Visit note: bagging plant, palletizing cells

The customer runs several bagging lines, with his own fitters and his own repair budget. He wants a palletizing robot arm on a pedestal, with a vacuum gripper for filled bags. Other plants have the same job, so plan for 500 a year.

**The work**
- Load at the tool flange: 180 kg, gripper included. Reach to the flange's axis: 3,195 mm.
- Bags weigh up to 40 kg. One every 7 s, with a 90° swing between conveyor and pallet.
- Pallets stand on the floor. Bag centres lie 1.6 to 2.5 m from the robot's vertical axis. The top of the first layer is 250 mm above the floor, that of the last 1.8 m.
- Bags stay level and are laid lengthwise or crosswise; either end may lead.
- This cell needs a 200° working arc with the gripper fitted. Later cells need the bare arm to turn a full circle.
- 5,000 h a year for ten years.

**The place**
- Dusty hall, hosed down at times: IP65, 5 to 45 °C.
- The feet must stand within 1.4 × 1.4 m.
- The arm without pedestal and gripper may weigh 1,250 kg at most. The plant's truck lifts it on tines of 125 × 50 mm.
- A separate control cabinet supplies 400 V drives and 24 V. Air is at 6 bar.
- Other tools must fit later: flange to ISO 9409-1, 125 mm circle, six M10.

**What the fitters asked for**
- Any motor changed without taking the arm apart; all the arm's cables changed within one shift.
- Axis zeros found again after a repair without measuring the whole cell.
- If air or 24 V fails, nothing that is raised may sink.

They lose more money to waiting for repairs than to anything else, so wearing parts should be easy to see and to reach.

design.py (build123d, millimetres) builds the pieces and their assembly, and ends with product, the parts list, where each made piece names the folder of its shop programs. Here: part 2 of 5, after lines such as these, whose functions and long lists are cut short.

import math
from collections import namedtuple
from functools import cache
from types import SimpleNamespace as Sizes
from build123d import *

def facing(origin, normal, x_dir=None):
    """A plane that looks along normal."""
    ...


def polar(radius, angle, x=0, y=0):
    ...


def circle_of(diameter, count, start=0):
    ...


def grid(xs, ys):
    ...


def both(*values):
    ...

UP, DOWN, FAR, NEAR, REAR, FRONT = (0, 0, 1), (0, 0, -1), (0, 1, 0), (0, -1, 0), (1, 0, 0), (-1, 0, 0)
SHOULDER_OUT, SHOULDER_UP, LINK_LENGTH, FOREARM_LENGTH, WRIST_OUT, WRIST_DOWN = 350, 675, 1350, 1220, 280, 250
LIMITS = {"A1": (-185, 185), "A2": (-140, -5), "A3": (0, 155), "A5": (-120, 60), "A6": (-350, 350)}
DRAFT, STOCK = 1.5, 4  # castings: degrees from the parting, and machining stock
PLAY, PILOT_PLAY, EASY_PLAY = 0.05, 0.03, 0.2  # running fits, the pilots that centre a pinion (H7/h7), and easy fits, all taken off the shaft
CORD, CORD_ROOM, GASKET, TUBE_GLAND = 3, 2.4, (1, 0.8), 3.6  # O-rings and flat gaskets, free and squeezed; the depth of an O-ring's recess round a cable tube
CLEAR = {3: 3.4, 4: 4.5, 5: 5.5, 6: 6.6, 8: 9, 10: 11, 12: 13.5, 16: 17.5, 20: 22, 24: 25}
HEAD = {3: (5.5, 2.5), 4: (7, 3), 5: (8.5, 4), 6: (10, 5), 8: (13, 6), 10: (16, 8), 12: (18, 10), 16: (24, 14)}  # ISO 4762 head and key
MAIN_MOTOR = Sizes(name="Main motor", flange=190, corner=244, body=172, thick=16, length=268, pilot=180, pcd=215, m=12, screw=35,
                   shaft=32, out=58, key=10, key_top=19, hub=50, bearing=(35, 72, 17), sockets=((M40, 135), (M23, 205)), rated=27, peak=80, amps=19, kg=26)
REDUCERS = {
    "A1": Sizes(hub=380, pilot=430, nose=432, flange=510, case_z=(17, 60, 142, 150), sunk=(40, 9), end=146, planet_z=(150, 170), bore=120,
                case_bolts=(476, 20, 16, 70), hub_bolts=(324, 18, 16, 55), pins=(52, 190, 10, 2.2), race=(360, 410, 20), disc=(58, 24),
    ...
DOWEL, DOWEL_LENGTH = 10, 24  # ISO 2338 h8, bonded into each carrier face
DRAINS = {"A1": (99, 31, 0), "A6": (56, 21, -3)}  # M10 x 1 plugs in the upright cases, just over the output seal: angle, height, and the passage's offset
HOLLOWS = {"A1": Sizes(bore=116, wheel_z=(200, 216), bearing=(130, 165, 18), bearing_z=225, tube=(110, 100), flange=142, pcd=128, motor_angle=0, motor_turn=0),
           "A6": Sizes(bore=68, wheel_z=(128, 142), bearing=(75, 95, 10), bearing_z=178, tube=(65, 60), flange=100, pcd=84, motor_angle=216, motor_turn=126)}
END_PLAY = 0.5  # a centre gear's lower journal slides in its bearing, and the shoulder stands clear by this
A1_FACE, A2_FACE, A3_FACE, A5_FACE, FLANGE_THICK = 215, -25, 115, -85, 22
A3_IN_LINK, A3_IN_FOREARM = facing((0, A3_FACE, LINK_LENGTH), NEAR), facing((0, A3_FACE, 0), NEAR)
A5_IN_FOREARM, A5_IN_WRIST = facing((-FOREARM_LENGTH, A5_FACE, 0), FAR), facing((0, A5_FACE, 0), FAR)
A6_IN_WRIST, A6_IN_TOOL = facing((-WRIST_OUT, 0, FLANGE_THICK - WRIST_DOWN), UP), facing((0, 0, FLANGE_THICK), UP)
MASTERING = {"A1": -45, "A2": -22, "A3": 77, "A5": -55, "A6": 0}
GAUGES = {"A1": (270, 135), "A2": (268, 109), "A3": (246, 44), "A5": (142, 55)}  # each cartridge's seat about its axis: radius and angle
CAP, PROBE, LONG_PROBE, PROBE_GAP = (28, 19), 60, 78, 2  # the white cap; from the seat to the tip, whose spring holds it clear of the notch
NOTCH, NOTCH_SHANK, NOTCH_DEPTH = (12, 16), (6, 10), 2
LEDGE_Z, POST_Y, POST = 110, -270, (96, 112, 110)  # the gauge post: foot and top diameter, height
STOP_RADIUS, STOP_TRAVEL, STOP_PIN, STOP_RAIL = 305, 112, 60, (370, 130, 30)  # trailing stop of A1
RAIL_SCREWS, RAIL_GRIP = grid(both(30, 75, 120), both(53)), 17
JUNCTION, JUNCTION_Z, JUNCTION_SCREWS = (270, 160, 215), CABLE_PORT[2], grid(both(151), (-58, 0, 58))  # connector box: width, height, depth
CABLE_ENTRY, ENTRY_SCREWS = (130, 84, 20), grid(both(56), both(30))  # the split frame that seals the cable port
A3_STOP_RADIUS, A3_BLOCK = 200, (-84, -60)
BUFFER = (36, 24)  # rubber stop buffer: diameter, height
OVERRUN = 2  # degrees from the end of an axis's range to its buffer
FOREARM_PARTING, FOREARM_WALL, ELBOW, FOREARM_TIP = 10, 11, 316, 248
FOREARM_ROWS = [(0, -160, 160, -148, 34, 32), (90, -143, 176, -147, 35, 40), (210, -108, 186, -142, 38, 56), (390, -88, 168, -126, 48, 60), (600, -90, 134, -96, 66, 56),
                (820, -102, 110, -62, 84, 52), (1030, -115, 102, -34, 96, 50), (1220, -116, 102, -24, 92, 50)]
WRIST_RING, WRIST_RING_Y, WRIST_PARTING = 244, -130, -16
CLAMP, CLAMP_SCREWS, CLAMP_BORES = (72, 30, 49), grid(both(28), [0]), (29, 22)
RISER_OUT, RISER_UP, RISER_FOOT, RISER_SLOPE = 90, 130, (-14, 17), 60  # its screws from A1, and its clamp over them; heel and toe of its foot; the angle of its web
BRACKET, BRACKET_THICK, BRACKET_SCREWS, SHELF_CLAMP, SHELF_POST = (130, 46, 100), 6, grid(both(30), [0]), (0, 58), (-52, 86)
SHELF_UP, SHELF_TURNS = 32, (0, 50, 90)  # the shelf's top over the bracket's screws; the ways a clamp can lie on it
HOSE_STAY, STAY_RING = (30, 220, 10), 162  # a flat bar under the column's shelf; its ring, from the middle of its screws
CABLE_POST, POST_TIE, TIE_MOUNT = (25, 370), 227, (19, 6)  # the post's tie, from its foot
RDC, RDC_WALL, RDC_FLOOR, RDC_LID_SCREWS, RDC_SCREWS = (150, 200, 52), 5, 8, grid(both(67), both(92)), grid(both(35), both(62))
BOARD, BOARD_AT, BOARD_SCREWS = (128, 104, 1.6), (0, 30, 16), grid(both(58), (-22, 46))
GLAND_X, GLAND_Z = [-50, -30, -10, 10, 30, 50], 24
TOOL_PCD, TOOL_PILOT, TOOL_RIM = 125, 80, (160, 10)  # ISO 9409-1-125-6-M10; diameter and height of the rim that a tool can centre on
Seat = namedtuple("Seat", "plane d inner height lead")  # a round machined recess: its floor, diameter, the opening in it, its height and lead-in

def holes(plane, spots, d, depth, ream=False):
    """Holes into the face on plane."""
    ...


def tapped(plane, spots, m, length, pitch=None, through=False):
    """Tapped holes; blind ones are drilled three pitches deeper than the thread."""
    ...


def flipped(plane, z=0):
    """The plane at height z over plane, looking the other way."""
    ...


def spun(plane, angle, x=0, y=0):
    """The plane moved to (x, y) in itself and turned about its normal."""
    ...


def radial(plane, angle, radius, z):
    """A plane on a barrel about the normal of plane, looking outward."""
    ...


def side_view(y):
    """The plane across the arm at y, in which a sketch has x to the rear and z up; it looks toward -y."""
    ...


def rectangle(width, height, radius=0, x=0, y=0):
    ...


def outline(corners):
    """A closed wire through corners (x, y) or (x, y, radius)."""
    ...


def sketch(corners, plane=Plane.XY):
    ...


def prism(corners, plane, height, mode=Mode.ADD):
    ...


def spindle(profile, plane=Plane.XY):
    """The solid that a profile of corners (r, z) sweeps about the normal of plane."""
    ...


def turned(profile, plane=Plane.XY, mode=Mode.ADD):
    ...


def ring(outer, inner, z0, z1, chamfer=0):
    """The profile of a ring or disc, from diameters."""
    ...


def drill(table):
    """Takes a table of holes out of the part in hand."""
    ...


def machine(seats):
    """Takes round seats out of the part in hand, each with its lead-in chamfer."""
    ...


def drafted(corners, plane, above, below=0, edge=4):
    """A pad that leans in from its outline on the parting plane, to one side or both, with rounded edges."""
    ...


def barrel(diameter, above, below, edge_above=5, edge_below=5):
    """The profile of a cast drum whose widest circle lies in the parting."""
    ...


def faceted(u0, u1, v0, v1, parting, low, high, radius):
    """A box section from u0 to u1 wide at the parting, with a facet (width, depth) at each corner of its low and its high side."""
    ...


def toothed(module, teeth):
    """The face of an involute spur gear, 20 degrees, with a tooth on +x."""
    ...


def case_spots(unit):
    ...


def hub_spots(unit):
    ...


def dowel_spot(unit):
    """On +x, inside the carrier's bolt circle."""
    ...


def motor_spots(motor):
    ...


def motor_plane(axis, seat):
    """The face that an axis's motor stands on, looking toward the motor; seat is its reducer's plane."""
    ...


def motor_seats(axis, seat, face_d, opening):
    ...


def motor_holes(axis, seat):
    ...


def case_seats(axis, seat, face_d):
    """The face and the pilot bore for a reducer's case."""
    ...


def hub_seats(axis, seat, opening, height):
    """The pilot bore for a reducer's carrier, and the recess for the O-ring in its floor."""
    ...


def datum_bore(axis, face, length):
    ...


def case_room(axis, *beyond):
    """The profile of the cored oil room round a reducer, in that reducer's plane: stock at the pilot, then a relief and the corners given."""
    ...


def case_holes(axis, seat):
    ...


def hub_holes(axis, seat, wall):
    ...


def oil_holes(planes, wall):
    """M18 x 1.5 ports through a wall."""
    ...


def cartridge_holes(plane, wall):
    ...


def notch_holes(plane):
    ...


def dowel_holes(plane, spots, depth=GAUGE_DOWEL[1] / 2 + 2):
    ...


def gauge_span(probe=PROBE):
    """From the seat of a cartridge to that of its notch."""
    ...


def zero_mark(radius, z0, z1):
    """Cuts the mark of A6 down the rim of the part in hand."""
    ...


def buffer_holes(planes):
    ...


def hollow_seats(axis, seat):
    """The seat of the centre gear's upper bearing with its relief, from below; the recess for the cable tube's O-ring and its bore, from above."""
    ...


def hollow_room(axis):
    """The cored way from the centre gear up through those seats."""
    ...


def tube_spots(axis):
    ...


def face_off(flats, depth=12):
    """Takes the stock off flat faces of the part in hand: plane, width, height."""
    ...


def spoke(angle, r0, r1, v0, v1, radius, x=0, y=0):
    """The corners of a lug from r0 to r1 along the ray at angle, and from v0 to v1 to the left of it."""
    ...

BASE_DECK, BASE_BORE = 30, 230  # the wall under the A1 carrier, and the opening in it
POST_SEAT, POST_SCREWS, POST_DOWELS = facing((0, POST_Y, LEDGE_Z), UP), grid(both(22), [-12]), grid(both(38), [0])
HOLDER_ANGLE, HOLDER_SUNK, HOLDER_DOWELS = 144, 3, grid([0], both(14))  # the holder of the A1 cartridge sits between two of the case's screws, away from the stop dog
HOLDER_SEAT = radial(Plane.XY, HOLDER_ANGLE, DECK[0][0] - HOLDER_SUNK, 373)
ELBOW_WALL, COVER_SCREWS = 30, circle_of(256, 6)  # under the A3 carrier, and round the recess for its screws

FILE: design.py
# ---------------------------------------------------------------------------------------------- forearm

FOREARM_PADS = [facing((-520, 68, 40), FAR, UP), facing((-900, 98, 10), FAR, UP), facing((-780, 90, 0), FAR, UP)]  # two cable clamps and a hose ring
TIP_FACE = facing((-FOREARM_LENGTH, 104, 0), FAR)
FOREARM_PLUGS = [*(radial(A3_IN_FOREARM, angle, 158, 140) for angle in (-45, 0)), *(spun(TIP_FACE, 0, x, 0) for x in both(42))]
FOREARM_GAUGE = radial(A3_IN_FOREARM, *GAUGES["A3"][::-1], -1)
GAUGE_FLAT = (spun(FOREARM_GAUGE, 90), 60, 32)
FOREARM_NOTCH = spun(side_view(-37), 0, *polar(GAUGES["A5"][0], GAUGES["A5"][1] + MASTERING["A5"], -FOREARM_LENGTH))
FOREARM_GATE = (facing((-FOREARM_LENGTH - FOREARM_TIP / 2 - 1, FOREARM_PARTING, 0), FRONT, UP), 70, 38)
FOREARM_PORTS = [(-350, 40), (-670, 15), (-1020, -5)]  # they carry the core
FOREARM_TIES = {"ridge": (-450, 22), "crest": (-274, -18)}
HORN = [(-60, 100, 15), (140, 20, 15), (218, 170, 25), (176, 244, 40), (146, 268, 9), (128, 250, 9), (134, 222, 9), (64, 240, 12), (30, 192, 20), (-60, 166, 15)]


def forearm_section(x, under, top, near, far, facet, wall=0):
    near_side, far_side = (facet - wall / 2, 0.3 * (FOREARM_PARTING - near - wall)), (0.6 * facet, 0.45 * (far - FOREARM_PARTING))
    return Plane((-x, 0, 0), UP, FRONT).location * outline(faceted(under + wall, top - wall, near + wall, far - wall, FOREARM_PARTING - wall, near_side, far_side, 14 - wall / 2))


@cache
def forearm_skin():
    parting, elbow, wrist = side_view(FOREARM_PARTING), REDUCERS["A3"], REDUCERS["A5"]
    reach = math.degrees(BUFFER[1] / A3_STOP_RADIUS) + OVERRUN
    fingers = ((A3_BLOCK[1] + 90 - LIMITS["A3"][0] + reach, (-2, 90)), (A3_BLOCK[0] + 90 - LIMITS["A3"][1] - reach, (-90, 2)))
    with BuildPart() as skin:
        add(Solid.make_loft([forearm_section(*row) for row in FOREARM_ROWS]))
        revolve(Face(forearm_section(*FOREARM_ROWS[0])).split(Plane.XY, Keep.TOP), Axis.Y, 180)
        turned(barrel(ELBOW, 20, A3_FACE - elbow.case_z[2] - FOREARM_PARTING + STOCK, 5, 2), parting)
        turned(barrel(MAIN_MOTOR.corner + 2, FOREARM_PARTING - A3_FACE + elbow.motor_z + STOCK, 10, 2), parting)
        turned(barrel(FOREARM_TIP, FOREARM_PARTING - A5_FACE - wrist.case_z[2] + STOCK, TIP_FACE.origin.Y - FOREARM_PARTING + STOCK, 2, 55), spun(parting, 0, -FOREARM_LENGTH, 0))
        add(drafted(HORN, parting, 30, 8, edge=6))
        add(drafted([(-250, -60, 12), (-250, -98, 12), (-140, -182, 22), (-80, -100, 12)], parting, 12, 14, edge=6))  # the web of the front stop
        add(drafted(rectangle(34, 50, 8, FOREARM_GATE[0].origin.X + 7), parting, 14, 14, edge=2))
        add([drafted(spoke(angle, A3_STOP_RADIUS - 26, A3_STOP_RADIUS + 24, *span, 10), parting, 6, 106) for angle, span in fingers])
        add(drafted(spoke(GAUGES["A3"][1], A3_STOP_RADIUS - 20, GAUGES["A3"][0] + 6, -17, 17, 8), parting, 4, FOREARM_GAUGE.origin.Y + 1, edge=2))  # the rib of the cartridge
        add(drafted(rectangle(28, 28, 12), FOREARM_NOTCH.offset(-12), 14, edge=2))  # the boss of the notch
        add(drafted(rectangle(64, 40, 8, -262, 180), parting, 50, 8, edge=3))  # the boss of the cable tie
        add([drafted(rectangle(48, 88, 14, pad.origin.X, pad.origin.Z), side_view(pad.origin.Y - 18), 0, 18 + STOCK, edge=3) for pad in FOREARM_PADS])
    return skin.part


@cache
def forearm_rooms():
    """The hollow of the arm with its ports, and the oil rooms of A3 and A5"""
    with BuildPart() as hollow:
        add(Solid.make_loft([forearm_section(*row, FOREARM_WALL) for row in (*FOREARM_ROWS[1:7], (1150, -116, 102, -27, 94, 50))]))
        turned(ring(ELBOW - 6, 0, 0, 300), A3_IN_FOREARM, Mode.SUBTRACT)
        turned(ring(FOREARM_TIP - 2, 0, 0, 300), A5_IN_FOREARM, Mode.SUBTRACT)
        add([spindle(ring(64, 0, 0, 140), spun(side_view(150), 0, *port)) for port in FOREARM_PORTS])
    with BuildPart() as elbow:
        turned(case_room("A3", (REDUCERS["A3"].pilot / 2 + 3, 228, 25), (60, 228), (60, 320), (0, 320)), A3_IN_FOREARM)
    with BuildPart() as wrist:
        turned(case_room("A5", (REDUCERS["A5"].pilot / 2 + 3, 171, 45), (0, 171)), A5_IN_FOREARM)
    return [hollow.part, elbow.part, wrist.part]


def forearm_crest(x, y):
    """A spot on its top where the A3 motor's cables are tied"""
    spot, normal = forearm_skin().find_intersection_points(Axis((x, y, 400), DOWN))[0]
    return Plane(spot, Vector(FAR).cross(normal), normal)


def forearm_seats():
    return [*case_seats("A3", A3_IN_FOREARM, ELBOW + 4), *motor_seats("A3", A3_IN_FOREARM, 250, 116), datum_bore("A3", motor_plane("A3", A3_IN_FOREARM), 39),
            *case_seats("A5", A5_IN_FOREARM, FOREARM_TIP + 4), Seat(TIP_FACE, 184, 0, STOCK + 1, 0), Seat(FOREARM_NOTCH, NOTCH[0] + 4, 0, 2, 0)]


def forearm_flats():
    return [(pad, 100, 60) for pad in FOREARM_PADS]


def forearm_holes():
    return (case_holes("A3", A3_IN_FOREARM) + motor_holes("A3", A3_IN_FOREARM) + case_holes("A5", A5_IN_FOREARM) + oil_holes(FOREARM_PLUGS, 28) + cartridge_holes(FOREARM_GAUGE, 70) + notch_holes(FOREARM_NOTCH)
            + [h for pad in FOREARM_PADS[:2] for h in tapped(pad, CLAMP_SCREWS, 6, 13)] + tapped(FOREARM_PADS[2], [(0, 0)], 8, 13))


def make_forearm():
    with BuildPart() as forearm:
        add(forearm_skin())
        add(forearm_rooms(), mode=Mode.SUBTRACT)
        face_off(forearm_flats(), 6)
        face_off([FOREARM_GATE, GAUGE_FLAT])
        machine(forearm_seats())
        drill(forearm_holes())
    return forearm.part


# ---------------------------------------------------------------------------------------------- swing frame

WRIST_PAD, WRIST_BRACKET = A6_IN_WRIST.offset(REDUCERS["A6"].motor_z), facing((-WRIST_OUT + 10, 134, -44), FAR)
WRIST_GAUGE = spun(side_view(FOREARM_NOTCH.origin.Y - gauge_span()), 0, *polar(*GAUGES["A5"]))
WRIST_FILLER = radial(A6_IN_WRIST, 145, 130, 156)  # the oil of A6 goes in here
A5_COUNTERBORE, A5_WASHER = 13, (20, 10.5, 2)  # hard washers spread 36 kN a screw on the aluminium, to 165 MPa
NECK_ROOM = [(-270, -127, 14), (-150, -127, 30), (-102, -114, 14), (-144, -55, 14), (-270, -55, 14)]
SWING_ROWS = [(-160, 122.7, -163, 16.5), (-150, 123.5, -138, 17), (-140, 124.3, -113, 17.5), (-130, 125, -90, 18), (-105, 126.6, -49, 19), (-80, 128, -25, 20)]  # height, radius, tail and its radius


def teardrop(z, radius, tail_x, tail_r):
    """A level section of the swing frame: the A6 housing, drawn out toward the A5 ring."""
    tail = (tail_x, WRIST_RING_Y + 26)
    span = math.dist(tail, (-WRIST_OUT, 0))
    heading, spread = math.degrees(math.atan2(tail[1], tail_x + WRIST_OUT)), math.degrees(math.acos((radius - tail_r) / span))
    big = [polar(radius, heading + a, -WRIST_OUT) for a in (spread, 180, -spread)]
    small = [polar(tail_r, heading + a, *tail) for a in (-spread, 0, spread)]
    return Pos(0, 0, z) * Wire([Edge.make_three_point_arc(*big), Edge.make_line(big[2], small[0]), Edge.make_three_point_arc(*small), Edge.make_line(small[2], big[0])])


@cache
def swing_skin():
    bottom, r, gauge = A6_IN_WRIST.origin.Z + REDUCERS["A6"].case_z[2] - STOCK, WRIST_RING / 2, WRIST_GAUGE.origin
    with BuildPart() as skin:
        add(Solid.make_loft([teardrop(*row) for row in ((bottom, 122, -185, 16), *SWING_ROWS, (WRIST_PARTING, 131, 0, 22))]))
        turned([(0, -126), (52, -126, 14), (62, -60, 100), (80, -26, 30), (82, STOCK), (0, STOCK)], motor_plane("A6", A6_IN_WRIST))
        turned([(0, WRIST_RING_Y - A5_FACE), (r - 2, WRIST_RING_Y - A5_FACE, 8), (r, 5, 2), (0, 5)], A5_IN_WRIST)
        add(drafted(rectangle(134, 50, 10, WRIST_BRACKET.origin.X, WRIST_BRACKET.origin.Y + STOCK - 25), Plane.XY.offset(WRIST_PARTING), 0, 46))
        add(drafted(rectangle(32, 36, 10, gauge.X, gauge.Y + 13.5), Plane.XY.offset(gauge.Z - 50), 64, edge=8))  # the ear of the cartridge
    return skin.part


@cache
def swing_rooms():
    """The motor recess and bore of A5 with the room for the forearm; the A6 gear room, whose lobes leave the neck a closed box"""
    with BuildPart() as gear_room:
        turned(case_room("A6", (REDUCERS["A6"].pilot / 2 + 9, HOLLOWS["A6"].bearing_z - 3, 15), *hollow_room("A6")), A6_IN_WRIST)
        turned([(0, -100), (42, -100, 5), (42, 52), (0, 52)], motor_plane("A6", A6_IN_WRIST))
        add(drafted(NECK_ROOM, side_view(-74), 30, 30, edge=10))
        turned([(0, -112), (62, -112, 20), (62, -58, 12), (0, -58)], spun(Plane.XY, 0, -206, -20))
    with BuildPart() as recess:
        floor = REDUCERS["A5"].motor_z - STOCK
        face = WRIST_RING_Y - A5_FACE
        turned([(0, -100), (130, -100), (130, face + 0.5), (99, face + 0.5), (98, floor, 4), (30, floor), (30, 5), (FOREARM_TIP / 2 + 8, 5, 18), (FOREARM_TIP / 2 + 8, 240), (0, 240)], A5_IN_WRIST)
    return [gear_room.part, recess.part]


def swing_seats():
    unit, motor = REDUCERS["A5"], motor_plane("A5", A5_IN_WRIST)
    return [*case_seats("A6", A6_IN_WRIST, 330), *hollow_seats("A6", A6_IN_WRIST), *motor_seats("A6", A6_IN_WRIST, 170, 80), Seat(WRIST_PAD, 108, 54, STOCK + 1, 0),
            *motor_seats("A5", A5_IN_WRIST, 186, 56), *hub_seats("A5", A5_IN_WRIST, 56, 5), datum_bore("A5", A5_IN_WRIST, 26), Seat(WRIST_GAUGE, CAP[0] + 2, 0, STOCK, 0),
            *(Seat(spun(motor.offset(-A5_COUNTERBORE), 0, *spot), A5_WASHER[0] + 1, 0, A5_COUNTERBORE, 0) for spot in hub_spots(unit))]


def swing_flats():
    return [(WRIST_BRACKET, 150, 70)]


def swing_holes():
    return (case_holes("A6", A6_IN_WRIST) + motor_holes("A6", A6_IN_WRIST) + tapped(WRIST_PAD, tube_spots("A6"), 5, 13) + motor_holes("A5", A5_IN_WRIST)
            + hub_holes("A5", A5_IN_WRIST, -REDUCERS["A5"].motor_z - A5_COUNTERBORE) + tapped(WRIST_BRACKET, BRACKET_SCREWS, 8, 14)
            + cartridge_holes(WRIST_GAUGE, 32) + oil_holes([WRIST_FILLER], 26))


def make_swing_frame():
    with BuildPart() as frame:
        add(swing_skin())
        add(swing_rooms(), mode=Mode.SUBTRACT)
        face_off(swing_flats(), 6)
        machine(swing_seats())
        drill(swing_holes())
    return frame.part


# ---------------------------------------------------------------------------------------------- standard parts


def revolved(*profiles):
    """A part that is one or more profiles turned about z."""
    with BuildPart() as part:
        for profile in profiles:
            turned(profile)
    return part.part


def hexagon(across):
    return circle_of(across / math.cos(math.radians(30)), 6)


def octagon(across, cut):
    half = across / 2
    return [(x * i, y * j, 4) for i, j in ((1, 1), (-1, 1), (-1, -1), (1, -1)) for x, y in ((half, half - cut), (half - cut, half))[::i * j]]


def bores(spots, d, z0, z1, plane=Plane.XY):
    """Takes plain round holes out of the part in hand."""
    add([spindle(ring(d, 0, z0, z1), spun(plane, 0, *spot)) for spot in spots], mode=Mode.SUBTRACT)


def make_screw(m, length):
    head, key = HEAD[m]
    with BuildPart() as screw:
        turned([(0, -length), (m / 2 - 0.6, -length), (m / 2, 0.6 - length), (m / 2, 0), (head / 2, 0), (head / 2, 0.9 * m), (0.44 * head, m), (0, m)])
        prism(hexagon(key), Plane.XY.offset(0.45 * m), m, Mode.SUBTRACT)
    return screw.part


def make_button_screw(m, length, head, height, key):
    with BuildPart() as screw:
        turned([(0, -length), (m / 2 - 0.6, -length), (m / 2, 0.6 - length), (m / 2, 0), (head / 2, 0), (head / 2, 0.3 * height, 0.8), (0.2 * head, height), (0, height)])
        prism(hexagon(key), Plane.XY.offset(0.3 * height), height, Mode.SUBTRACT)
    return screw.part


def make_hexagon_bolt(m, length, across, head):
    with BuildPart() as bolt:
        turned([(0, -length), (m / 2 - 0.6, -length), (m / 2, 0.6 - length), (m / 2, 0), (0, 0)])
        prism(hexagon(across), Plane.XY, head)
    return bolt.part


def make_headless_screw(m, length, key):
    with BuildPart() as screw:
        turned(ring(m, 0, -length, 0, 0.6))
        prism(hexagon(key), Plane.XY.offset(-length / 2), length, Mode.SUBTRACT)
    return screw.part


def make_o_ring(bore, cord):
    with BuildPart() as o_ring:
        Torus((bore + cord) / 2, cord / 2)
    return o_ring.part


def seal_profile(inner, outer, z0, z1):
    """A lip seal, open toward z1."""
    i, o = inner / 2, outer / 2
    third = (o - i) / 3
    return [(o, z0), (o, z1), (o - third, z1), (o - third, z0 + 2), (i + third, z0 + 2), (i + third, z1 - 1), (i, z1 - 1), (i, z0)]


def make_bearing_ring(bore, outside, width, inner):
    """A ring of a ball bearing; the inner one is drawn with the row of balls, which runs in the outer one's groove."""
    r, gap = (bore + outside) / 4, 0 if inner else PLAY / 2
    race = [(r + gap, 0), (r + gap, 0.3 * width - gap), (r + 2 + gap, 0.4 * width - gap), (r + 2 + gap, 0.6 * width + gap), (r + gap, 0.7 * width + gap), (r + gap, width)]
    return revolved(race + (ring(outside, bore, 0, width, 0.5)[4:] if inner else ring(outside, bore, 0, width, 0.5)[3::-1]))


def make_mastering_cartridge(probe=0):
    """Drawn with its cap on and its probe drawn back; with no probe it is a plain screw cap."""
    r, height = CAP[0] / 2, CAP[1]
    tip = [(0, -probe), (0.5, -probe), (2, 2.5 - probe), (2, 8 - probe), (3, 8 - probe), (3, -10)] if probe else [(0, -10)]
    return revolved([*tip, (4, -10), (4, 0), (r - 1, 0), (r, 4), (r, height, 4), (0, height)])


def notch_profile():
    (d, height), (shank, length) = NOTCH, NOTCH_SHANK
    r = (shank - PLAY) / 2
    return [(0, -length), (r - 0.5, -length), (r, 0.5 - length), (r, 0), (d / 2, 0), (d / 2, height - 0.5), (d / 2 - 0.5, height), (0, height)]


def make_reference_notch():
    """Its groove runs along x, across the probe's path; it is bonded in before the robot is calibrated."""
    d, height = NOTCH
    with BuildPart() as notch:
        turned(notch_profile())
        prism([(0, height - NOTCH_DEPTH), (NOTCH_DEPTH, height), (-NOTCH_DEPTH, height)], Plane.YZ.offset(-d), 2 * d, Mode.SUBTRACT)
    return notch.part


def make_stop_buffer():
    d, height = BUFFER
    return revolved([(0, -12), (4, -12), (4, 0), (d / 2, 0), (d / 2, height, 10), (0, height)])


def make_cable_clamp(bore):
    width, length, height = CLAMP
    with BuildPart() as clamp:
        prism(rectangle(width, length, 4), Plane.XY, height)
        turned([(0, -15), (bore / 2 + 3, -15), (bore / 2, -10), (bore / 2, 10), (bore / 2 + 3, 15), (0, 15)], facing((0, 0, height / 2), FAR), Mode.SUBTRACT)
        bores(CLAMP_SCREWS, CLEAR[6], 0, height)
    return clamp.part


def make_tie_mount():
    """The cables lie on its bridge along x."""
    size, height = TIE_MOUNT
    with BuildPart() as mount:
        prism(rectangle(size, size, 2), Plane.XY, 1.5)
        prism(rectangle(11, 6, 1), Plane.XY, height)
        prism(rectangle(6.5, 8), Plane.XY.offset(1.5), 3, Mode.SUBTRACT)
    return mount.part


CLIP = (13, 20, 2)  # bore, width, thickness
CLIP_EYE = facing((17, 0, CLIP[0] / 2 + CLIP[2]), FAR)


def make_cable_clip():
    bore, width, thick = CLIP
    with BuildPart() as clip:
        prism(rectangle(28, width, 3, 5), Plane.XY, thick)
        turned(ring(bore + 2 * thick - 0.4, bore + 0.2, -width / 2, width / 2), CLIP_EYE)
        bores([(0, 0)], 8.4, 0, thick)
    return clip.part


HOSE, HOSE_RING_UP = 55, 56


def make_hose_ring(play):
    with BuildPart() as holder:
        turned([(0, -10), (4, -10), (4, 0), (11, 0), (11, HOSE_RING_UP - HOSE / 2 - 1), (0, HOSE_RING_UP - HOSE / 2 - 1)])
        turned(ring(HOSE + 14, 0, -14, 14, 2), facing((0, 0, HOSE_RING_UP), FAR))
        bores([(0, 0)], HOSE + play, -15, 15, facing((0, 0, HOSE_RING_UP), FAR))
    return holder.part


def make_hose_cuff():
    """Its worm-drive clip draws it onto a 50 mm spigot."""
    with BuildPart() as cuff:
        turned([(24.8, 0), (29, 0), (29, 9), (30, 9), (30, 21), (29, 21), (29, 36), (32, 38), (32, 64), (HOSE / 2 + 0.5, 64), (HOSE / 2 + 0.5, 40), (24.8, 40)])
        prism(rectangle(22, 12, 2, 0, 33), Plane.XY.offset(9), 12)
    return cuff.part


# ---------------------------------------------------------------------------------------------- servomotors


def motor_layout(motor):
    """Heights of the stator's ends, the brake, the rear bearing and the resolver."""
    rear = motor.length - 60
    return Sizes(stator=(40, rear - 52), brake=(rear - 34, rear), bearings=(2, rear + 2), resolver=(rear + 22, rear + 38), rear=rear, bore=motor.body - 14)


def make_motor_housing(motor):
    at, (journal, seat, width) = motor_layout(motor), motor.bearing
    with BuildPart() as housing:
        prism(octagon(motor.flange, motor.flange - motor.corner / math.sqrt(2)), Plane.XY, motor.thick)
        for z0, z1, less in ((motor.thick, 34, 0), (34, 36, 3), (36, at.rear - 2, 0), (at.rear - 2, at.rear, 3), (at.rear, motor.length - 22, 0)):
            prism(octagon(motor.body - less, 0.2 * motor.body), Plane.XY.offset(z0), z1 - z0)
        prism(octagon(0.74 * motor.body, 0.2 * motor.body), Plane.XY.offset(motor.length - 22), 10)
        turned(ring(0.26 * motor.body, 0, motor.length - 16, motor.length, 2))
        turned([(0, -4), (motor.pilot / 2 - 0.5, -4), ((motor.pilot - PILOT_PLAY) / 2, -3.5), ((motor.pilot - PILOT_PLAY) / 2, 0), (0, 0)])
        lip, front, back = journal / 2 + 0.5, at.bearings[0], at.bearings[1] + width
        turned([(0, -5), (lip, -5), (lip, front), (seat / 2, front), (seat / 2, 22), (at.bore / 2, 22), (at.bore / 2, at.rear), (seat / 2, at.rear), (seat / 2, back),
                (24, back), (24, at.resolver[1]), (10, at.resolver[1]), (10, at.resolver[1] + 3), (0, at.resolver[1] + 3)], mode=Mode.SUBTRACT)
        bores(motor_spots(motor), CLEAR[motor.m], 0, motor.thick)
        bores(motor_spots(motor), HEAD[motor.m][0] + 6, motor.thick, motor.length)
    return housing.part


def make_stator(motor):
    at = motor_layout(motor)
    (z0, z1), r, gap = at.stator, at.bore / 2, 0.3 * at.bore + 0.6
    return revolved([(r, z0), (r, z1), (r - 5, z1), (r - 5, z1 + 14, 5), (gap + 2, z1 + 14, 5), (gap + 2, z1), (gap, z1), (gap, z0), (gap + 2, z0), (gap + 2, z0 - 14, 5), (r - 5, z0 - 14, 5), (r - 5, z0)])


def make_rotor(motor):
    at, journal, shaft = motor_layout(motor), (motor.bearing[0] - PLAY) / 2, (motor.shaft - 0.02) / 2
    (z0, z1), magnets, (front, back), width = at.stator, 0.3 * at.bore, at.bearings, motor.bearing[2]
    with BuildPart() as rotor:
        turned([(0, -motor.out), (shaft - 1, -motor.out), (shaft, 1 - motor.out), (shaft, -6), (journal, -6), (journal, front + width), (journal + 3, front + width), (journal + 3, z0), (magnets, z0), (magnets, z1),
                (journal + 3, z1), (journal + 3, back), (journal, back), (journal, back + width), (8, back + width), (8, at.resolver[1]), (0, at.resolver[1])])
        prism(rectangle(8, motor.key - 0.04, 0, motor.key_top - 4), Plane.XY.offset(-40), 30)
    return rotor.part


def make_brake(motor):
    at = motor_layout(motor)
    (z0, z1), r, hub = at.brake, 0.42 * at.bore, motor.bearing[0] / 2 + 3.3
    return revolved([(r, z0), (r, z0 + 4), (r - 6, z0 + 4), (r - 6, z0 + 9), (r, z0 + 9), (r, z1), (hub + 6, z1), (hub + 6, z0 + 9), (hub, z0 + 9), (hub, z0)])


def race_profile(bore, outside, z0, z1):
    """Both rings of a rolling bearing with its row of balls between them."""
    i, o, third, dip = bore / 2, outside / 2, (outside - bore) / 6, (z1 - z0) / 5
    return [(o, z0), (o, z1), (o - third, z1), (o - third, z1 - dip), (i + third, z1 - dip), (i + third, z1), (i, z1), (i, z0), (i + third, z0), (i + third, z0 + dip), (o - third, z0 + dip), (o - third, z0)]


def make_motor_bearing(motor):
    return revolved(race_profile(*motor.bearing[:2], 0, motor.bearing[2]))


def make_resolver(motor):
    return revolved(race_profile(16.6, 48, *motor_layout(motor).resolver))


def make_motor_socket(size):
    """A turnable angled receptacle; its mouth looks along +x."""
    r = size.d / 2 + 0.5
    with BuildPart() as socket:
        prism(rectangle(size.flange, size.flange, 4), Plane.XY, 5)
        turned([(0, 0), (r, 0), (r, size.up + r + 2, 8), (0, size.up + r + 2)])
        turned(ring(size.d, 0, 0, size.out), facing((0, 0, size.up), REAR))
    return socket.part




def crank_spots(unit):
    return circle_of(unit.module * sum(unit.teeth), 3, 90)


def pilot_plays(unit):
    """Where the sun sits on the motor's shaft, the pilot on the motor's side centres it; a centre gear has a bearing in the carrier."""
    close = EASY_PLAY if unit.offset else PILOT_PLAY
    return Sizes(hub=close, case=EASY_PLAY) if unit.motor_z < 0 else Sizes(hub=EASY_PLAY, case=close)


def reducer_layout(unit):
    """Heights of the discs' room and of the main bearings; the carrier's posts."""
    (z, thick), width, (_, ring_r, pin, throw) = unit.disc, unit.race[2], unit.pins
    low, high, reach = z - 1, z + 2 * thick + 2, unit.module * sum(unit.teeth) / 2
    post = 2 * math.floor(min(reach - unit.bore / 2, ring_r - pin / 2 - reach) - 2 * throw - 7)
    return Sizes(low=low, high=high, bearings=(low - 1 - width, high + 1), post=post, posts=circle_of(2 * reach, 3, 30), seal=(unit.case_z[0] + 1, unit.case_z[0] + 9), o_ring=unit.case_z[2] + 4.5)


def drain_face(axis):
    unit, (angle, z, _) = REDUCERS[axis], DRAINS[axis]
    return radial(Plane.XY, angle, (unit.flange if z > unit.case_z[1] else unit.nose) / 2, z)

def make_reducer_case(axis):
    unit = REDUCERS[axis]
    at, (z0, z1, z2, z3), (count, ring_r, pin, _) = reducer_layout(unit), unit.case_z, unit.pins
    pilot, seat, flange = (unit.pilot - pilot_plays(unit).case) / 2, unit.race[1] / 2, unit.flange / 2
    with BuildPart() as case:
        turned([(seat, z0), (unit.nose / 2 - 2, z0), (unit.nose / 2, z0 + 2), (unit.nose / 2, z1), (flange - 1, z1), (flange, z1 + 1), (flange, z2 - 1), (flange - 1, z2), (pilot, z2),
                (pilot, at.o_ring - 2), (pilot - CORD_ROOM, at.o_ring - 2), (pilot - CORD_ROOM, at.o_ring + 2), (pilot, at.o_ring + 2), (pilot, z3 - 0.5), (pilot - 0.5, z3),
                (seat, z3), (seat, at.high + 1), (ring_r, at.high + 1), (ring_r, at.low - 1), (seat, at.low - 1)])
        with Locations((0, 0, at.low)), PolarLocations(ring_r, count):
            Cylinder(pin / 2, at.high - at.low, align=(Align.CENTER, Align.CENTER, Align.MIN))
        bores(case_spots(unit), CLEAR[unit.case_bolts[2]], z1, z2)
        if axis in DRAINS:
            bores([(0, 0)], 10, -10, 1, drain_face(axis))
            bores([(DRAINS[axis][2], 0)], 3.8, -26, 0, drain_face(axis))
        if axis == "A6":
            zero_mark(unit.nose / 2, z0, z1)
        if unit.sunk[0]:
            angles = [math.degrees(math.atan2(y, x)) for x, y in case_spots(unit) if (x, y) not in DOG_SCREWS]
            add([Solid.extrude(sketch(spoke(angle, flange - 34, flange + 20, -19, 19, 16), Plane.XY.offset(z1)), (0, 0, unit.sunk[0])) for angle in angles], mode=Mode.SUBTRACT)
    return case.part


HUB_GRIP = {"A1": BASE_DECK, "A2": -REDUCERS["A2"].motor_z, "A3": ELBOW_WALL, "A5": -REDUCERS["A5"].motor_z - A5_COUNTERBORE + A5_WASHER[2], "A6": FLANGE_THICK - 9}


def hub_thread(axis):
    return REDUCERS[axis].hub_bolts[3] - HUB_GRIP[axis] + 3


def make_reducer_carrier(axis):
    unit = REDUCERS[axis]
    at, (bore, outside, width), hub = reducer_layout(unit), unit.race, (unit.hub - pilot_plays(unit).hub) / 2
    journal, inner, top = (bore - PLAY) / 2, unit.bore / 2, reducer_layout(unit).bearings[1] + width
    with BuildPart() as carrier:
        turned([(inner, 0), (hub - 0.5, 0), (hub, 0.5), (hub, at.bearings[0]), (journal, at.bearings[0]), (journal, at.low), (inner, at.low)])
        add([spindle(ring(at.post, 0, at.low, at.high), spun(Plane.XY, 0, *spot)) for spot in at.posts])
        turned([(inner, at.high), (journal, at.high), (journal, top), (hub, top), (hub, unit.end), (inner, unit.end)])
        bores(crank_spots(unit), unit.cranks[2], at.low - width, at.high + width)
        bores(crank_spots(unit), unit.cranks[0] + 4, at.high, unit.end)
        bores(hub_spots(unit), unit.hub_bolts[2], 0, hub_thread(axis))
        bores(dowel_spot(unit), DOWEL, 0, DOWEL_LENGTH / 2 + 3)
        if axis in HOLLOWS:
            (_, seat, deep), tube = HOLLOWS[axis].bearing, HOLLOWS[axis].tube[0]
            turned([(0, unit.end - deep - 2), (seat / 2 - 4, unit.end - deep - 2), (seat / 2 - 4, unit.end - deep), (seat / 2, unit.end - deep), (seat / 2, unit.end), (0, unit.end)], mode=Mode.SUBTRACT)
            bores([(0, 0)], tube + 20, 0, 12)
        if axis == "A1":
            bores(CARRIER_TAPS, 6, 0, 13)
    return carrier.part


def make_cycloid_disc(axis):
    unit = REDUCERS[axis]
    at, (count, ring_r, pin, throw), lobes = reducer_layout(unit), unit.pins, []
    for k in range(12 * (count - 1)):
        t = 2 * math.pi * k / (12 * (count - 1))
        path = Vector(ring_r * math.cos(t) - throw * math.cos(count * t), ring_r * math.sin(t) - throw * math.sin(count * t))
        outward = Vector(ring_r * math.cos(t) - throw * count * math.cos(count * t), ring_r * math.sin(t) - throw * count * math.sin(count * t))
        lobes.append(path - outward.normalized() * (pin / 2 + 0.3))
    with BuildPart() as disc:
        extrude(Face(Wire([Edge.make_three_point_arc(lobes[k - 3], lobes[k], lobes[k + 3]) for k in range(0, len(lobes), 6)])), unit.disc[1], dir=UP)
        bores([(0, 0)], unit.bore + 2 * throw + 2, 0, unit.disc[1])
        bores(crank_spots(unit), unit.cranks[1], 0, unit.disc[1])
        bores(at.posts, at.post + 2 * throw + 2, 0, unit.disc[1])
    return disc.part


def make_crankshaft(axis):
    """Two eccentrics, half a turn apart, drawn with their needle cages."""
    unit = REDUCERS[axis]
    at, (journal, eccentric, _), (z, thick), throw = reducer_layout(unit), unit.cranks, unit.disc, unit.pins[3]
    with BuildPart() as crank:
        turned(ring(journal - PLAY, 0, at.low - unit.race[2] + 1, unit.planet_z[1], 0.5))
        turned(ring(eccentric - PLAY, 0, at.low + PLAY, z + thick + 0.5), spun(Plane.XY, 0, throw))
        turned(ring(eccentric - PLAY, 0, z + thick + 0.5, at.high - PLAY), spun(Plane.XY, 0, -throw))
    return crank.part


def make_planet(axis):
    unit = REDUCERS[axis]
    with BuildPart() as planet:
        extrude(Pos(0, 0, unit.planet_z[0]) * toothed(unit.module, unit.teeth[1]), unit.planet_z[1] - unit.planet_z[0], dir=UP)
        bores([(0, 0)], unit.cranks[0] - PLAY, *unit.planet_z)
    return planet.part


def make_main_bearing(axis):
    bore, outside, width = REDUCERS[axis].race
    return revolved(race_profile(bore, outside, 0, width))


def make_crank_bearing(axis):
    unit = REDUCERS[axis]
    return revolved(race_profile(*unit.cranks[::2], 0, unit.race[2]))


def make_sun_bearing(axis):
    bore, outside, width = HOLLOWS[axis].bearing
    return revolved(race_profile(bore, outside, 0, width))


def make_output_seal(axis):
    unit = REDUCERS[axis]
    return revolved(seal_profile(unit.hub - 2.4, unit.race[1], *reducer_layout(unit).seal))


def make_tube_seal(axis):
    tube = HOLLOWS[axis].tube[0]
    return revolved(seal_profile(tube - 1.5, tube + 20, 2, 12))


def make_case_o_ring(axis):
    return make_o_ring(REDUCERS[axis].pilot - pilot_plays(REDUCERS[axis]).case - 2 * CORD_ROOM, CORD)


def gear_ratios(axis):
    """Turns of the sun against the carrier, and of the rotor against its stator, for one turn of the case against the carrier."""
    unit = REDUCERS[axis]
    sun = -unit.pins[0] * unit.teeth[1] / unit.teeth[0]
    rotor = sun if unit.motor_z < 0 else sun - 1
    return sun, -rotor * unit.offset[2] / unit.offset[1] if unit.offset else rotor



HUB_START, SET_SCREW_Z, KEYWAY_END = 6, 24, 42


def pinion_sizes(axis):
    """z runs from the motor's flange toward the teeth."""
    unit = REDUCERS[axis]
    module, teeth = unit.offset[:2] if unit.offset else (unit.module, unit.teeth[0])
    z0, z1 = sorted(abs(unit.motor_z - z) for z in (HOLLOWS[axis].wheel_z if unit.offset else unit.planet_z))
    return Sizes(motor=unit.motor, module=module, teeth=teeth, z0=z0 - 2, z1=z1 + 2, tip=module * (teeth + 2), floor=unit.motor.out + 1, hub_end=unit.motor.out + 6,
                 neck=min(math.floor(module * (teeth - 2.5) - 0.5), unit.motor.hub - 4))


def pinion_profile(axis):
    """The turned blank, from the floor of the bore round the outside to the centre of the toothed end."""
    p = pinion_sizes(axis)
    hub, bore = p.motor.hub / 2, p.motor.shaft / 2
    return [(0, p.floor), (bore, p.floor), (bore, HUB_START + 0.3), (bore + 0.3, HUB_START), (hub - 1, HUB_START), (hub, HUB_START + 1), (hub, p.hub_end),
            (p.neck / 2, p.hub_end), (p.neck / 2, p.z0), (p.tip / 2, p.z0), (p.tip / 2, p.z1), (0, p.z1)]


def pinion_holes(axis):
    motor = REDUCERS[axis].motor
    return tapped(facing((motor.hub / 2, 0, SET_SCREW_Z), REAR), [(0, 0)], 5, motor.hub / 2 - motor.key_top + 1, through=True)


def make_pinion(axis):
    p = pinion_sizes(axis)
    with BuildPart() as pinion:
        turned(pinion_profile(axis)[:-3] + [(0, p.z0)])
        extrude(Pos(0, 0, p.z0) * toothed(p.module, p.teeth), p.z1 - p.z0, dir=UP)
        prism(rectangle(10, p.motor.key, 0, p.motor.key_top + 0.3 - 5), Plane.XY, KEYWAY_END, Mode.SUBTRACT)
        drill(pinion_holes(axis))
    return pinion.part


def centre_gear_profile(axis, blank=True):
    """The turned blank, or the sleeve that is left under the teeth."""
    unit, hollow = REDUCERS[axis], HOLLOWS[axis]
    (seat, _, width), (s0, s1), (w0, w1) = hollow.bearing, unit.planet_z, hollow.wheel_z
    journal, slip, bore, sleeve = (seat + 0.02) / 2, (seat - 0.03) / 2, hollow.bore / 2, seat / 2 + 2.5
    sun, wheel = (module * (teeth + 2 if blank else teeth - 3) / 2 for module, teeth in ((unit.module, unit.teeth[0]), unit.offset[::2]))
    z0, shoulder, z1 = unit.end - width, unit.end + END_PLAY, hollow.bearing_z + width
    return [(bore, z1), (bore, z0), (slip - 0.5, z0), (slip, z0 + 0.5), (slip, shoulder), (sleeve, shoulder), (sleeve, s0 - 1), (sun, s0 - 1), (sun, s1 + 1), (sleeve, s1 + 1),
            (sleeve, w0), (wheel, w0), (wheel, w1), (sleeve, w1), (sleeve, hollow.bearing_z), (journal, hollow.bearing_z), (journal, z1 - 0.5), (journal - 0.5, z1)]


def centre_gear_teeth(axis):
    """Module, teeth and both faces, of the sun and of the wheel."""
    unit = REDUCERS[axis]
    return [(unit.module, unit.teeth[0], unit.planet_z[0] - 1, unit.planet_z[1] + 1), (*unit.offset[::2], *HOLLOWS[axis].wheel_z)]


def make_centre_gear(axis):
    with BuildPart() as gear:
        turned(centre_gear_profile(axis, blank=False))
        for module, teeth, z0, z1 in centre_gear_teeth(axis):
            extrude(Pos(0, 0, z0) * toothed(module, teeth), z1 - z0, dir=UP)
            bores([(0, 0)], HOLLOWS[axis].bore, z0, z1)
    return gear.part


TUBE_FLANGE, TUBE_SHOULDER = 6, 1  # the flange is welded on against a shoulder
TUBE_LEAD = Sizes(angle=15, length=4, tip=0.5, crest=3)  # ISO 3601-2: a taper with both edges rounded leads the lower end into its O-ring and its lip seal


def cable_tube_length(axis):
    return REDUCERS[axis].motor_z + TUBE_FLANGE - 1


def cable_tube_profile(axis, ground=True):
    (outer, inner), top, lead = (d / 2 for d in HOLLOWS[axis].tube), cable_tube_length(axis), TUBE_LEAD
    r, spigot = outer - ground * EASY_PLAY / 2, outer - TUBE_SHOULDER
    taper = [(r - lead.length * math.tan(math.radians(lead.angle)), 0, lead.tip), (r, lead.length, lead.crest)]
    return [(inner, 0.6), (inner + 0.6, 0), *taper, (r, top - TUBE_FLANGE), (spigot, top - TUBE_FLANGE), (spigot, top), (inner, top)]


def make_cable_tube(axis):
    return revolved(cable_tube_profile(axis))


def make_edge_guard(axis):
    """Keeps the cables off the tube's upper edge, which is z = 0."""
    outer, inner = (d / 2 for d in HOLLOWS[axis].tube)
    return revolved([(inner + 0.04, -12), (inner + 0.04, 0), (outer, 0), (outer, 1.5), (inner - 2, 1.5, 3), (inner - 2, -12, 1.5)])


def tube_flange_holes(axis):
    return holes(Plane.XY.offset(TUBE_FLANGE), tube_spots(axis), CLEAR[5], TUBE_FLANGE)


def make_tube_flange(axis, drilled=True):
    with BuildPart() as flange:
        turned(ring(HOLLOWS[axis].flange, HOLLOWS[axis].tube[0] - 2 * TUBE_SHOULDER + EASY_PLAY, 0, TUBE_FLANGE))
        if drilled:
            drill(tube_flange_holes(axis))
    return flange.part


TOOL_FLANGE, TOOL_SCREWS, TOOL_DOWEL = 188, circle_of(TOOL_PCD, 6, 15), [polar(TOOL_PCD / 2, 45)]


def tool_flange_profile():
    r, pilot, bore = TOOL_FLANGE / 2, REDUCERS["A6"].hub / 2, HOLLOWS["A6"].tube[1] / 2
    rim, step_z = TOOL_RIM[0] / 2, TOOL_RIM[1]
    return [(pilot + 0.5, FLANGE_THICK + 4), (pilot, FLANGE_THICK + 3.5), (pilot, FLANGE_THICK), (bore, FLANGE_THICK), (bore, 8), (TOOL_PILOT / 2, 8), (TOOL_PILOT / 2, 1), (TOOL_PILOT / 2 + 1, 0),
            (rim - 1, 0), (rim, 1), (rim, step_z), (r - 1, step_z), (r, step_z + 1), (r, FLANGE_THICK + 3), (r - 1, FLANGE_THICK + 4)]


def tool_flange_holes():
    face, unit, below = flipped(Plane.XY), REDUCERS["A6"], lambda spots: [(x, -y) for x, y in spots]
    return (holes(face, below(hub_spots(unit)), CLEAR[8], FLANGE_THICK) + tapped(face, below(TOOL_SCREWS), 10, FLANGE_THICK, through=True)
            + holes(face, below(TOOL_DOWEL + dowel_spot(unit)), DOWEL, FLANGE_THICK, ream=True))


def tool_flange_seats():
    depth = FLANGE_THICK - HUB_GRIP["A6"]
    return [Seat(facing((*spot, depth), DOWN), 14, 0, depth, 0) for spot in hub_spots(REDUCERS["A6"])]


def make_tool_flange():
    with BuildPart() as flange:
        turned(tool_flange_profile())
        zero_mark(TOOL_FLANGE / 2, 0, 2 * FLANGE_THICK)
        machine(tool_flange_seats())
        drill(tool_flange_holes())
    return flange.part


# ---------------------------------------------------------------------------------------------- stops, covers, boxes and brackets

DOG_PLATE, DOG_HEIGHT, DOG_NOSE = 20, 44, 40
DOG_OUTLINE = [(x, side * y, r) for side in (-1, 1) for x, y, r in ((-334, DOG_NOSE / 2, 3), (-285, DOG_NOSE / 2, 12), (-216, 136, 8), (-188, 136, 16), (-188, 110, 8), (-217.5, 66, 150))[::-side]]
DOG_STEP, DOG_SCREWS = -262, case_spots(REDUCERS["A1"])[8:12]
DOG_BUFFERS = [facing((-STOP_RADIUS - 8, side * DOG_NOSE / 2, DOG_HEIGHT / 2), (0, side, 0)) for side in (-1, 1)]
DOG_SHELF = (facing((DOG_STEP + 45, 0, DOG_PLATE), UP), 90, 310)
DOG_Z = A1_FACE + REDUCERS["A1"].case_z[1] - DOG_PLATE
DOG_SUNK = 10  # its screws lie so deep that they come straight out, one by one, over the base's front recess


def stop_dog_seats():
    return [Seat(facing((*spot, DOG_SUNK), DOWN), 26, 0, DOG_SUNK, 0) for spot in DOG_SCREWS]


def stop_dog_holes():
    return holes(Plane.XY.offset(DOG_PLATE), DOG_SCREWS, CLEAR[16], DOG_PLATE - DOG_SUNK) + buffer_holes(DOG_BUFFERS)


def make_stop_dog():
    with BuildPart() as dog:
        prism(DOG_OUTLINE, Plane.XY, DOG_HEIGHT)
        face_off([DOG_SHELF], DOG_HEIGHT)
        machine(stop_dog_seats())
        drill(stop_dog_holes())
    return dog.part


STOP_FOOT, STOP_FLATS, STOP_HEIGHT = (110, 14), 80, 92  # the long foot keeps the pin from tipping


def slot(travel, width):
    return rectangle(2 * travel + width, width, width / 2)


FOOT_WAY = rectangle(2 * STOP_TRAVEL + STOP_FOOT[0] + 1, STOP_FLATS + 1, 20)


def stop_rail_seats():
    return [Seat(facing((*spot, RAIL_GRIP), UP), 19, 0, STOP_RAIL[2] - RAIL_GRIP, 0) for spot in RAIL_SCREWS]


def stop_rail_holes():
    return holes(flipped(Plane.XY), RAIL_SCREWS, CLEAR[12], STOP_RAIL[2])


def make_stop_rail():
    """The slot in which the trailing stop slides"""
    with BuildPart() as rail:
        prism(rectangle(*STOP_RAIL[:2]), Plane.XY, STOP_RAIL[2])
        prism(slot(STOP_TRAVEL, STOP_PIN), Plane.XY, STOP_RAIL[2], Mode.SUBTRACT)
        prism(FOOT_WAY, Plane.XY, STOP_FOOT[1], Mode.SUBTRACT)
        machine(stop_rail_seats())
        drill(stop_rail_holes())
    return rail.part


def trailing_stop_profile():
    (foot, high), pin = STOP_FOOT, (STOP_PIN - EASY_PLAY) / 2
    return [(0, 0), (foot / 2 - 1, 0), (foot / 2, 1), (foot / 2, high - 0.5), (pin, high - 0.5, 0.8), (pin, STOP_HEIGHT - 2), (pin - 2, STOP_HEIGHT), (0, STOP_HEIGHT)]


def trailing_stop_flats():
    return [(facing((0, y, STOP_FOOT[1]), DOWN), STOP_FOOT[0], 32) for y in both(STOP_FLATS / 2 + 16)]


def make_trailing_stop():
    with BuildPart() as stop:
        turned(trailing_stop_profile())
        face_off(trailing_stop_flats(), STOP_FOOT[1])
    return stop.part


POST_GRIP, POST_NOTCH = 67, facing((0, -GAUGES["A1"][0] - POST_Y, POST[2]), UP, FAR)


def gauge_post_profile():
    foot, top, height = POST
    return [(0, 0), (foot / 2, 0), (top / 2, height - 2), (top / 2 - 2, height), (0, height)]


def gauge_post_seats():
    return [Seat(facing((*spot, POST_GRIP), UP), 15, 0, POST[2] - POST_GRIP, 0) for spot in POST_SCREWS]


def gauge_post_holes():
    return holes(flipped(Plane.XY), [(x, -y) for x, y in POST_SCREWS], CLEAR[8], POST_GRIP) + dowel_holes(flipped(Plane.XY), POST_DOWELS) + notch_holes(POST_NOTCH)


def make_gauge_post():
    with BuildPart() as post:
        turned(gauge_post_profile())
        machine(gauge_post_seats())
        drill(gauge_post_holes())
    return post.part


HOLDER, HOLDER_FOOT = (28, 42, 25), (12, 58)  # height and width of its face on the column, and its thickness; height and reach of its foot
HOLDER_GAUGE = HOLDER_SEAT.location.inverse() * facing((*polar(*GAUGES["A1"]), LEDGE_Z + POST[2] + gauge_span(LONG_PROBE)), UP).location


def holder_outline():
    """x is up."""
    top, half, seat, (foot, reach) = HOLDER[0] / 2, HOLDER[1] / 2, round(HOLDER_GAUGE.position.X), HOLDER_FOOT
    return [(seat - foot, -half, 4), (top, -half, 4), (top, half, 4), (seat, half, 6.5), (seat, reach, 2), (seat - foot, reach, 2)]


def holder_relief():
    """It keeps the holder clear of the reducer's case."""
    return facing((-HOLDER[0] / 2 - 35, 18, HOLDER_SUNK + 1), DOWN), 70, 104


def holder_holes():
    back = flipped(Plane.XY)
    return holes(back, [(0, 0)], CLEAR[8], HOLDER[2]) + dowel_holes(back, HOLDER_DOWELS) + cartridge_holes(Plane(HOLDER_GAUGE), HOLDER_FOOT[0])


def make_cartridge_holder():
    """Hangs from the column's foot, so that no load of the A1 stop reaches the mastering reference"""
    with BuildPart() as holder:
        prism(holder_outline(), Plane.XY, HOLDER[2])
        face_off([holder_relief()])
        drill(holder_holes())
    return holder.part


COVER, COVER_THICK, COVER_CLAMP = 276, 8, (20, 84)


def elbow_cover_holes():
    return tapped(spun(Plane.XY.offset(COVER_THICK), 0, *COVER_CLAMP), CLAMP_SCREWS, 6, COVER_THICK, through=True) + holes(Plane.XY.offset(COVER_THICK), COVER_SCREWS, CLEAR[6], COVER_THICK)


def make_elbow_cover():
    """Closes the recess for the A3 screws, and carries a cable clamp"""
    with BuildPart() as cover:
        turned(ring(COVER, 0, 0, COVER_THICK))
        drill(elbow_cover_holes())
    return cover.part


def bracket_holes():
    shelf = Plane.XY
    return (holes(facing((0, BRACKET_THICK, -SHELF_UP), FAR), BRACKET_SCREWS, CLEAR[8], BRACKET_THICK) + holes(shelf, [SHELF_POST], CLEAR[8], BRACKET_THICK)
            + [h for turn in SHELF_TURNS for h in tapped(spun(shelf, turn, *SHELF_CLAMP), CLAMP_SCREWS, 6, BRACKET_THICK, through=True)])


def make_cable_bracket():
    """An angle: its leg hangs at y = 0, its shelf's top is z = 0"""
    (width, leg, shelf), t = BRACKET, BRACKET_THICK
    with BuildPart() as bracket:
        prism([(0, -leg), (t, -leg), (t, -t, t + 1), (shelf, -t), (shelf, 0), (0, 0, 2 * t + 1)], Plane.YZ.offset(-width / 2), width)
        drill(bracket_holes())
    return bracket.part


RISER_FACE, CARRIER_TAPS = facing((0, CLAMP[2] / 2 - RISER_OUT, RISER_UP), NEAR), [(x, -RISER_OUT) for x, _ in CLAMP_SCREWS]


def riser_back():
    """The corners (y, z) of its outer face: toe, heel, knee and top."""
    (heel, toe), face = RISER_FOOT, RISER_FACE.origin.Y
    return [(toe, 0), (heel, 0), (face, (heel - face) * math.tan(math.radians(RISER_SLOPE))), (face, RISER_UP + CLAMP[1] / 2)]


def riser_holes():
    return holes(flipped(Plane.XY), CLAMP_SCREWS, CLEAR[6], BRACKET_THICK) + tapped(RISER_FACE, CLAMP_SCREWS, 6, BRACKET_THICK, through=True)


def make_clamp_riser():
    """One stands on the column and one hangs in the base; they hold the cables on the axis of A1, as far apart as there is room"""
    t, (toe, heel, knee, top) = BRACKET_THICK, riser_back()
    at_heel, at_knee = (t * math.tan(math.radians(angle / 2)) for angle in (RISER_SLOPE, 90 - RISER_SLOPE))
    with BuildPart() as riser:
        prism([toe, (*heel, 2 * t + 1), (*knee, 2 * t + 1), top, (top[0] + t, top[1]), (knee[0] + t, knee[1] + at_knee, t + 1), (heel[0] + at_heel, t, t + 1), (toe[0], t)],
              Plane.YZ.offset(-CLAMP[0] / 2), CLAMP[0])
        drill(riser_holes())
    return riser.part


STAY_Y = (STAY_RING + 15 - HOSE_STAY[1], STAY_RING + 15)


def hose_stay_holes():
    """z is 0 on its top."""
    return holes(spun(Plane.XY, 90), CLAMP_SCREWS, CLEAR[6], HOSE_STAY[2]) + tapped(Plane.XY, [(0, STAY_RING)], 8, HOSE_STAY[2], through=True)


def make_hose_stay():
    """Carries the suction hose past the counterbalance"""
    width, length, thick = HOSE_STAY
    with BuildPart() as stay:
        prism(rectangle(width, length, 0, 0, sum(STAY_Y) / 2), Plane.XY.offset(-thick), thick)
        drill(hose_stay_holes())
    return stay.part


def cable_post_holes():
    """The thread in its foot, and two cross holes for a cable tie."""
    d = CABLE_POST[0]
    return tapped(flipped(Plane.XY), [(0, 0)], 8, 20) + holes(side_view(-d / 2), [(0, POST_TIE + dz) for dz in both(9)], 6, d)


def make_cable_post():
    with BuildPart() as post:
        turned(ring(CABLE_POST[0], 0, 0, CABLE_POST[1]))
        drill(cable_post_holes())
    return post.part


SHEET = 2
X30, X30_AT, X30_SCREWS = (82, 74), (0, 0), grid(both(55), both(32.5))  # cut-out for a size 32B heavy-duty housing
JUNCTION_FRAME, JUNCTION_GASKET = (18, 8), (1.5, 1.2)  # width and thickness; free and squeezed
BACK_FLANGE, BACK_WINDOW, BACK_GASKET = (324, 6), (240, 128), (318, 284, 138)  # width and thickness; the gasket's width, and its window
JUNCTION_INSIDE = (JUNCTION[0] - 2 * SHEET, JUNCTION[2] - SHEET)
LID_SCREWS = [spot for spot in grid(*([0, *both((side - JUNCTION_FRAME[0]) / 2)] for side in JUNCTION_INSIDE)) if any(spot)]
ROUND_SOCKETS = {"data": ((-88, -20), 20), "tool": ((88, -20), 16), "air": ((88, 22), 16)}
EARTH_BOSS, EARTH_BOSS_AT = (14, 15), (-80, -50)


def make_junction_hood():
    """The connector box: z runs from its flange to the panel"""
    (width, height, depth), t = JUNCTION, SHEET
    half, inner = [(width / 2, 0), (width / 2, depth, 2 * t)], [(width / 2 - t, depth - t, t), (width / 2 - t, 0)]
    mirrored = lambda corners: [(-c[0], *c[1:]) for c in corners[::-1]]
    with BuildPart() as hood:
        prism(half + mirrored(half) + mirrored(inner) + inner, side_view(height / 2), height)
        prism(rectangle(*X30, 2, *X30_AT), Plane.XY.offset(depth - t), t, Mode.SUBTRACT)
        bores(X30_SCREWS, CLEAR[5], depth - t, depth)
        for spot, d in ROUND_SOCKETS.values():
            bores([spot], d + 0.4, depth - t, depth)
    return hood.part


def back_rim(width, window, thickness):
    with BuildPart() as rim:
        prism(rectangle(width, JUNCTION[1], 6), Plane.XY, thickness)
        prism(rectangle(*window, 8), Plane.XY, thickness, Mode.SUBTRACT)
        bores(JUNCTION_SCREWS, 7, 0, thickness)
    return rim.part


def make_junction_flange():
    """Welded tight to hood, floor and frame; it bears on a gasket on the base's milled rear face"""
    return back_rim(BACK_FLANGE[0], BACK_WINDOW, BACK_FLANGE[1])


def make_flange_gasket():
    return back_rim(BACK_GASKET[0], BACK_GASKET[1:], JUNCTION_GASKET[0])


def make_cable_entry():
    width, height, thick = CABLE_ENTRY
    with BuildPart() as entry:
        prism(rectangle(width, height, 6), Plane.XY, thick)
        bores([(0, 0)], min(CLAMP_BORES), 0, thick)
        bores(ENTRY_SCREWS, CLEAR[5], 0, thick)
    return entry.part


def make_earth_boss():
    d, height = EARTH_BOSS
    return revolved([(0, 0), (d / 2, 0), (d / 2, height), (3, height), (3, 3), (0, 3)])


def make_junction_floor():
    with BuildPart() as floor:
        prism(rectangle(*JUNCTION_INSIDE, 2.5), Plane.XY, SHEET)
    return floor.part


def junction_frame_holes():
    return tapped(Plane.XY.offset(JUNCTION_FRAME[1]), LID_SCREWS, 5, JUNCTION_FRAME[1], through=True)


def junction_rim(thickness):
    prism(rectangle(*JUNCTION_INSIDE, 2.5), Plane.XY, thickness)
    prism(rectangle(*(side - 2 * JUNCTION_FRAME[0] for side in JUNCTION_INSIDE), 8), Plane.XY, thickness, Mode.SUBTRACT)


def make_junction_frame(drilled=True):
    """Welded into the top of the hood; it takes the cover's screws and bears its gasket"""
    with BuildPart() as frame:
        junction_rim(JUNCTION_FRAME[1])
        if drilled:
            drill(junction_frame_holes())
    return frame.part


def make_junction_gasket():
    with BuildPart() as gasket:
        junction_rim(JUNCTION_GASKET[0])
        bores(LID_SCREWS, CLEAR[5], 0, JUNCTION_GASKET[0])
    return gasket.part


def make_junction_cover():
    width, _, depth = JUNCTION
    with BuildPart() as cover:
        prism(rectangle(width, depth, 4, 0, SHEET / 2), Plane.XY, SHEET)
        bores(LID_SCREWS, CLEAR[5], 0, SHEET)
    return cover.part


def make_motor_connector():
    with BuildPart() as socket:
        prism(rectangle(124, 90, 6), Plane.XY, 4)
        prism(rectangle(94, 82, 6), Plane.XY, 33)
        prism(rectangle(X30[0] - 2, X30[1] - 2, 2), Plane.XY.offset(-20), 20)
        prism(rectangle(*X30, 2), Plane.XY.offset(14), 20, Mode.SUBTRACT)
        bores(X30_SCREWS, CLEAR[5], 0, 4)
    return socket.part


def make_panel_socket(d):
    """A round bulkhead part with its nut behind the panel."""
    return revolved([(0, -18), (d / 2, -18), (d / 2, 0), (d / 2 + 4, 0), (d / 2 + 4, 4), (d / 2, 4), (d / 2, 20), (d / 2 - 3, 20), (d / 2 - 3, 8), (0, 8)])


def make_nut(m, across, height):
    with BuildPart() as nut:
        prism(hexagon(across), Plane.XY, height)
        bores([(0, 0)], m, 0, height)
    return nut.part


GLAND_WALL = facing((0, -RDC[1] / 2 + 2, GLAND_Z), NEAR)


def resolver_room_corners():
    w, l = RDC[0] / 2 - RDC_WALL, RDC[1] / 2 - RDC_WALL
    return [(x * i, y * j, r) for i, j in ((1, 1), (-1, 1), (-1, -1), (1, -1)) for x, y, r in ((w, l - 10, 4.5), (w - 10, l - 10, 4.5), (w - 10, l, 4.5))[::i * j]]


def resolver_box_room():
    return drafted(resolver_room_corners(), Plane.XY.offset(RDC[2] + 2), 0, RDC[2] + 4 - RDC_FLOOR, edge=2.5)


def resolver_box_casting():
    """Open toward +z, parted at its rim, with stock on the rim and on the pads inside"""
    (width, length, height), rim = RDC, Plane.XY.offset(RDC[2] + 2)
    with BuildPart() as box:
        add(drafted(rectangle(width, length, 8), rim, 0, height + 4, edge=3))
        add(resolver_box_room(), mode=Mode.SUBTRACT)
        for spots, r, top in ((RDC_SCREWS, 8, RDC_FLOOR + 2), (BOARD_POSTS, 4.5, BOARD_AT[2] + 2)):
            add([spindle([(0, 0), (r + 0.6, 0), (r, top), (0, top)], spun(Plane.XY, 0, *spot)) for spot in spots])
    return box.part


BOARD_POSTS = [(x + BOARD_AT[0], y + BOARD_AT[1]) for x, y in BOARD_SCREWS]


def resolver_box_seats():
    return [Seat(facing((*spot, z), UP), d, 0, 2, 0) for spots, z, d in ((RDC_SCREWS, RDC_FLOOR, 18), (BOARD_POSTS, BOARD_AT[2], 12)) for spot in spots]


def resolver_box_holes():
    return (tapped(Plane.XY.offset(RDC[2]), RDC_LID_SCREWS, 4, 12) + tapped(Plane.XY.offset(BOARD_AT[2]), BOARD_POSTS, 3, 8)
            + holes(Plane.XY.offset(RDC_FLOOR), RDC_SCREWS, CLEAR[6], RDC_FLOOR) + tapped(GLAND_WALL, grid(GLAND_X, [0]), 12, 6, 1.5, through=True))


def make_resolver_box():
    with BuildPart() as box:
        add(resolver_box_casting())
        face_off([(Plane.XY.offset(RDC[2]), 200, 250), (flipped(Plane.XY), 200, 250), (GLAND_WALL, 200, 100)])
        machine(resolver_box_seats())
        drill(resolver_box_holes())
    return box.part
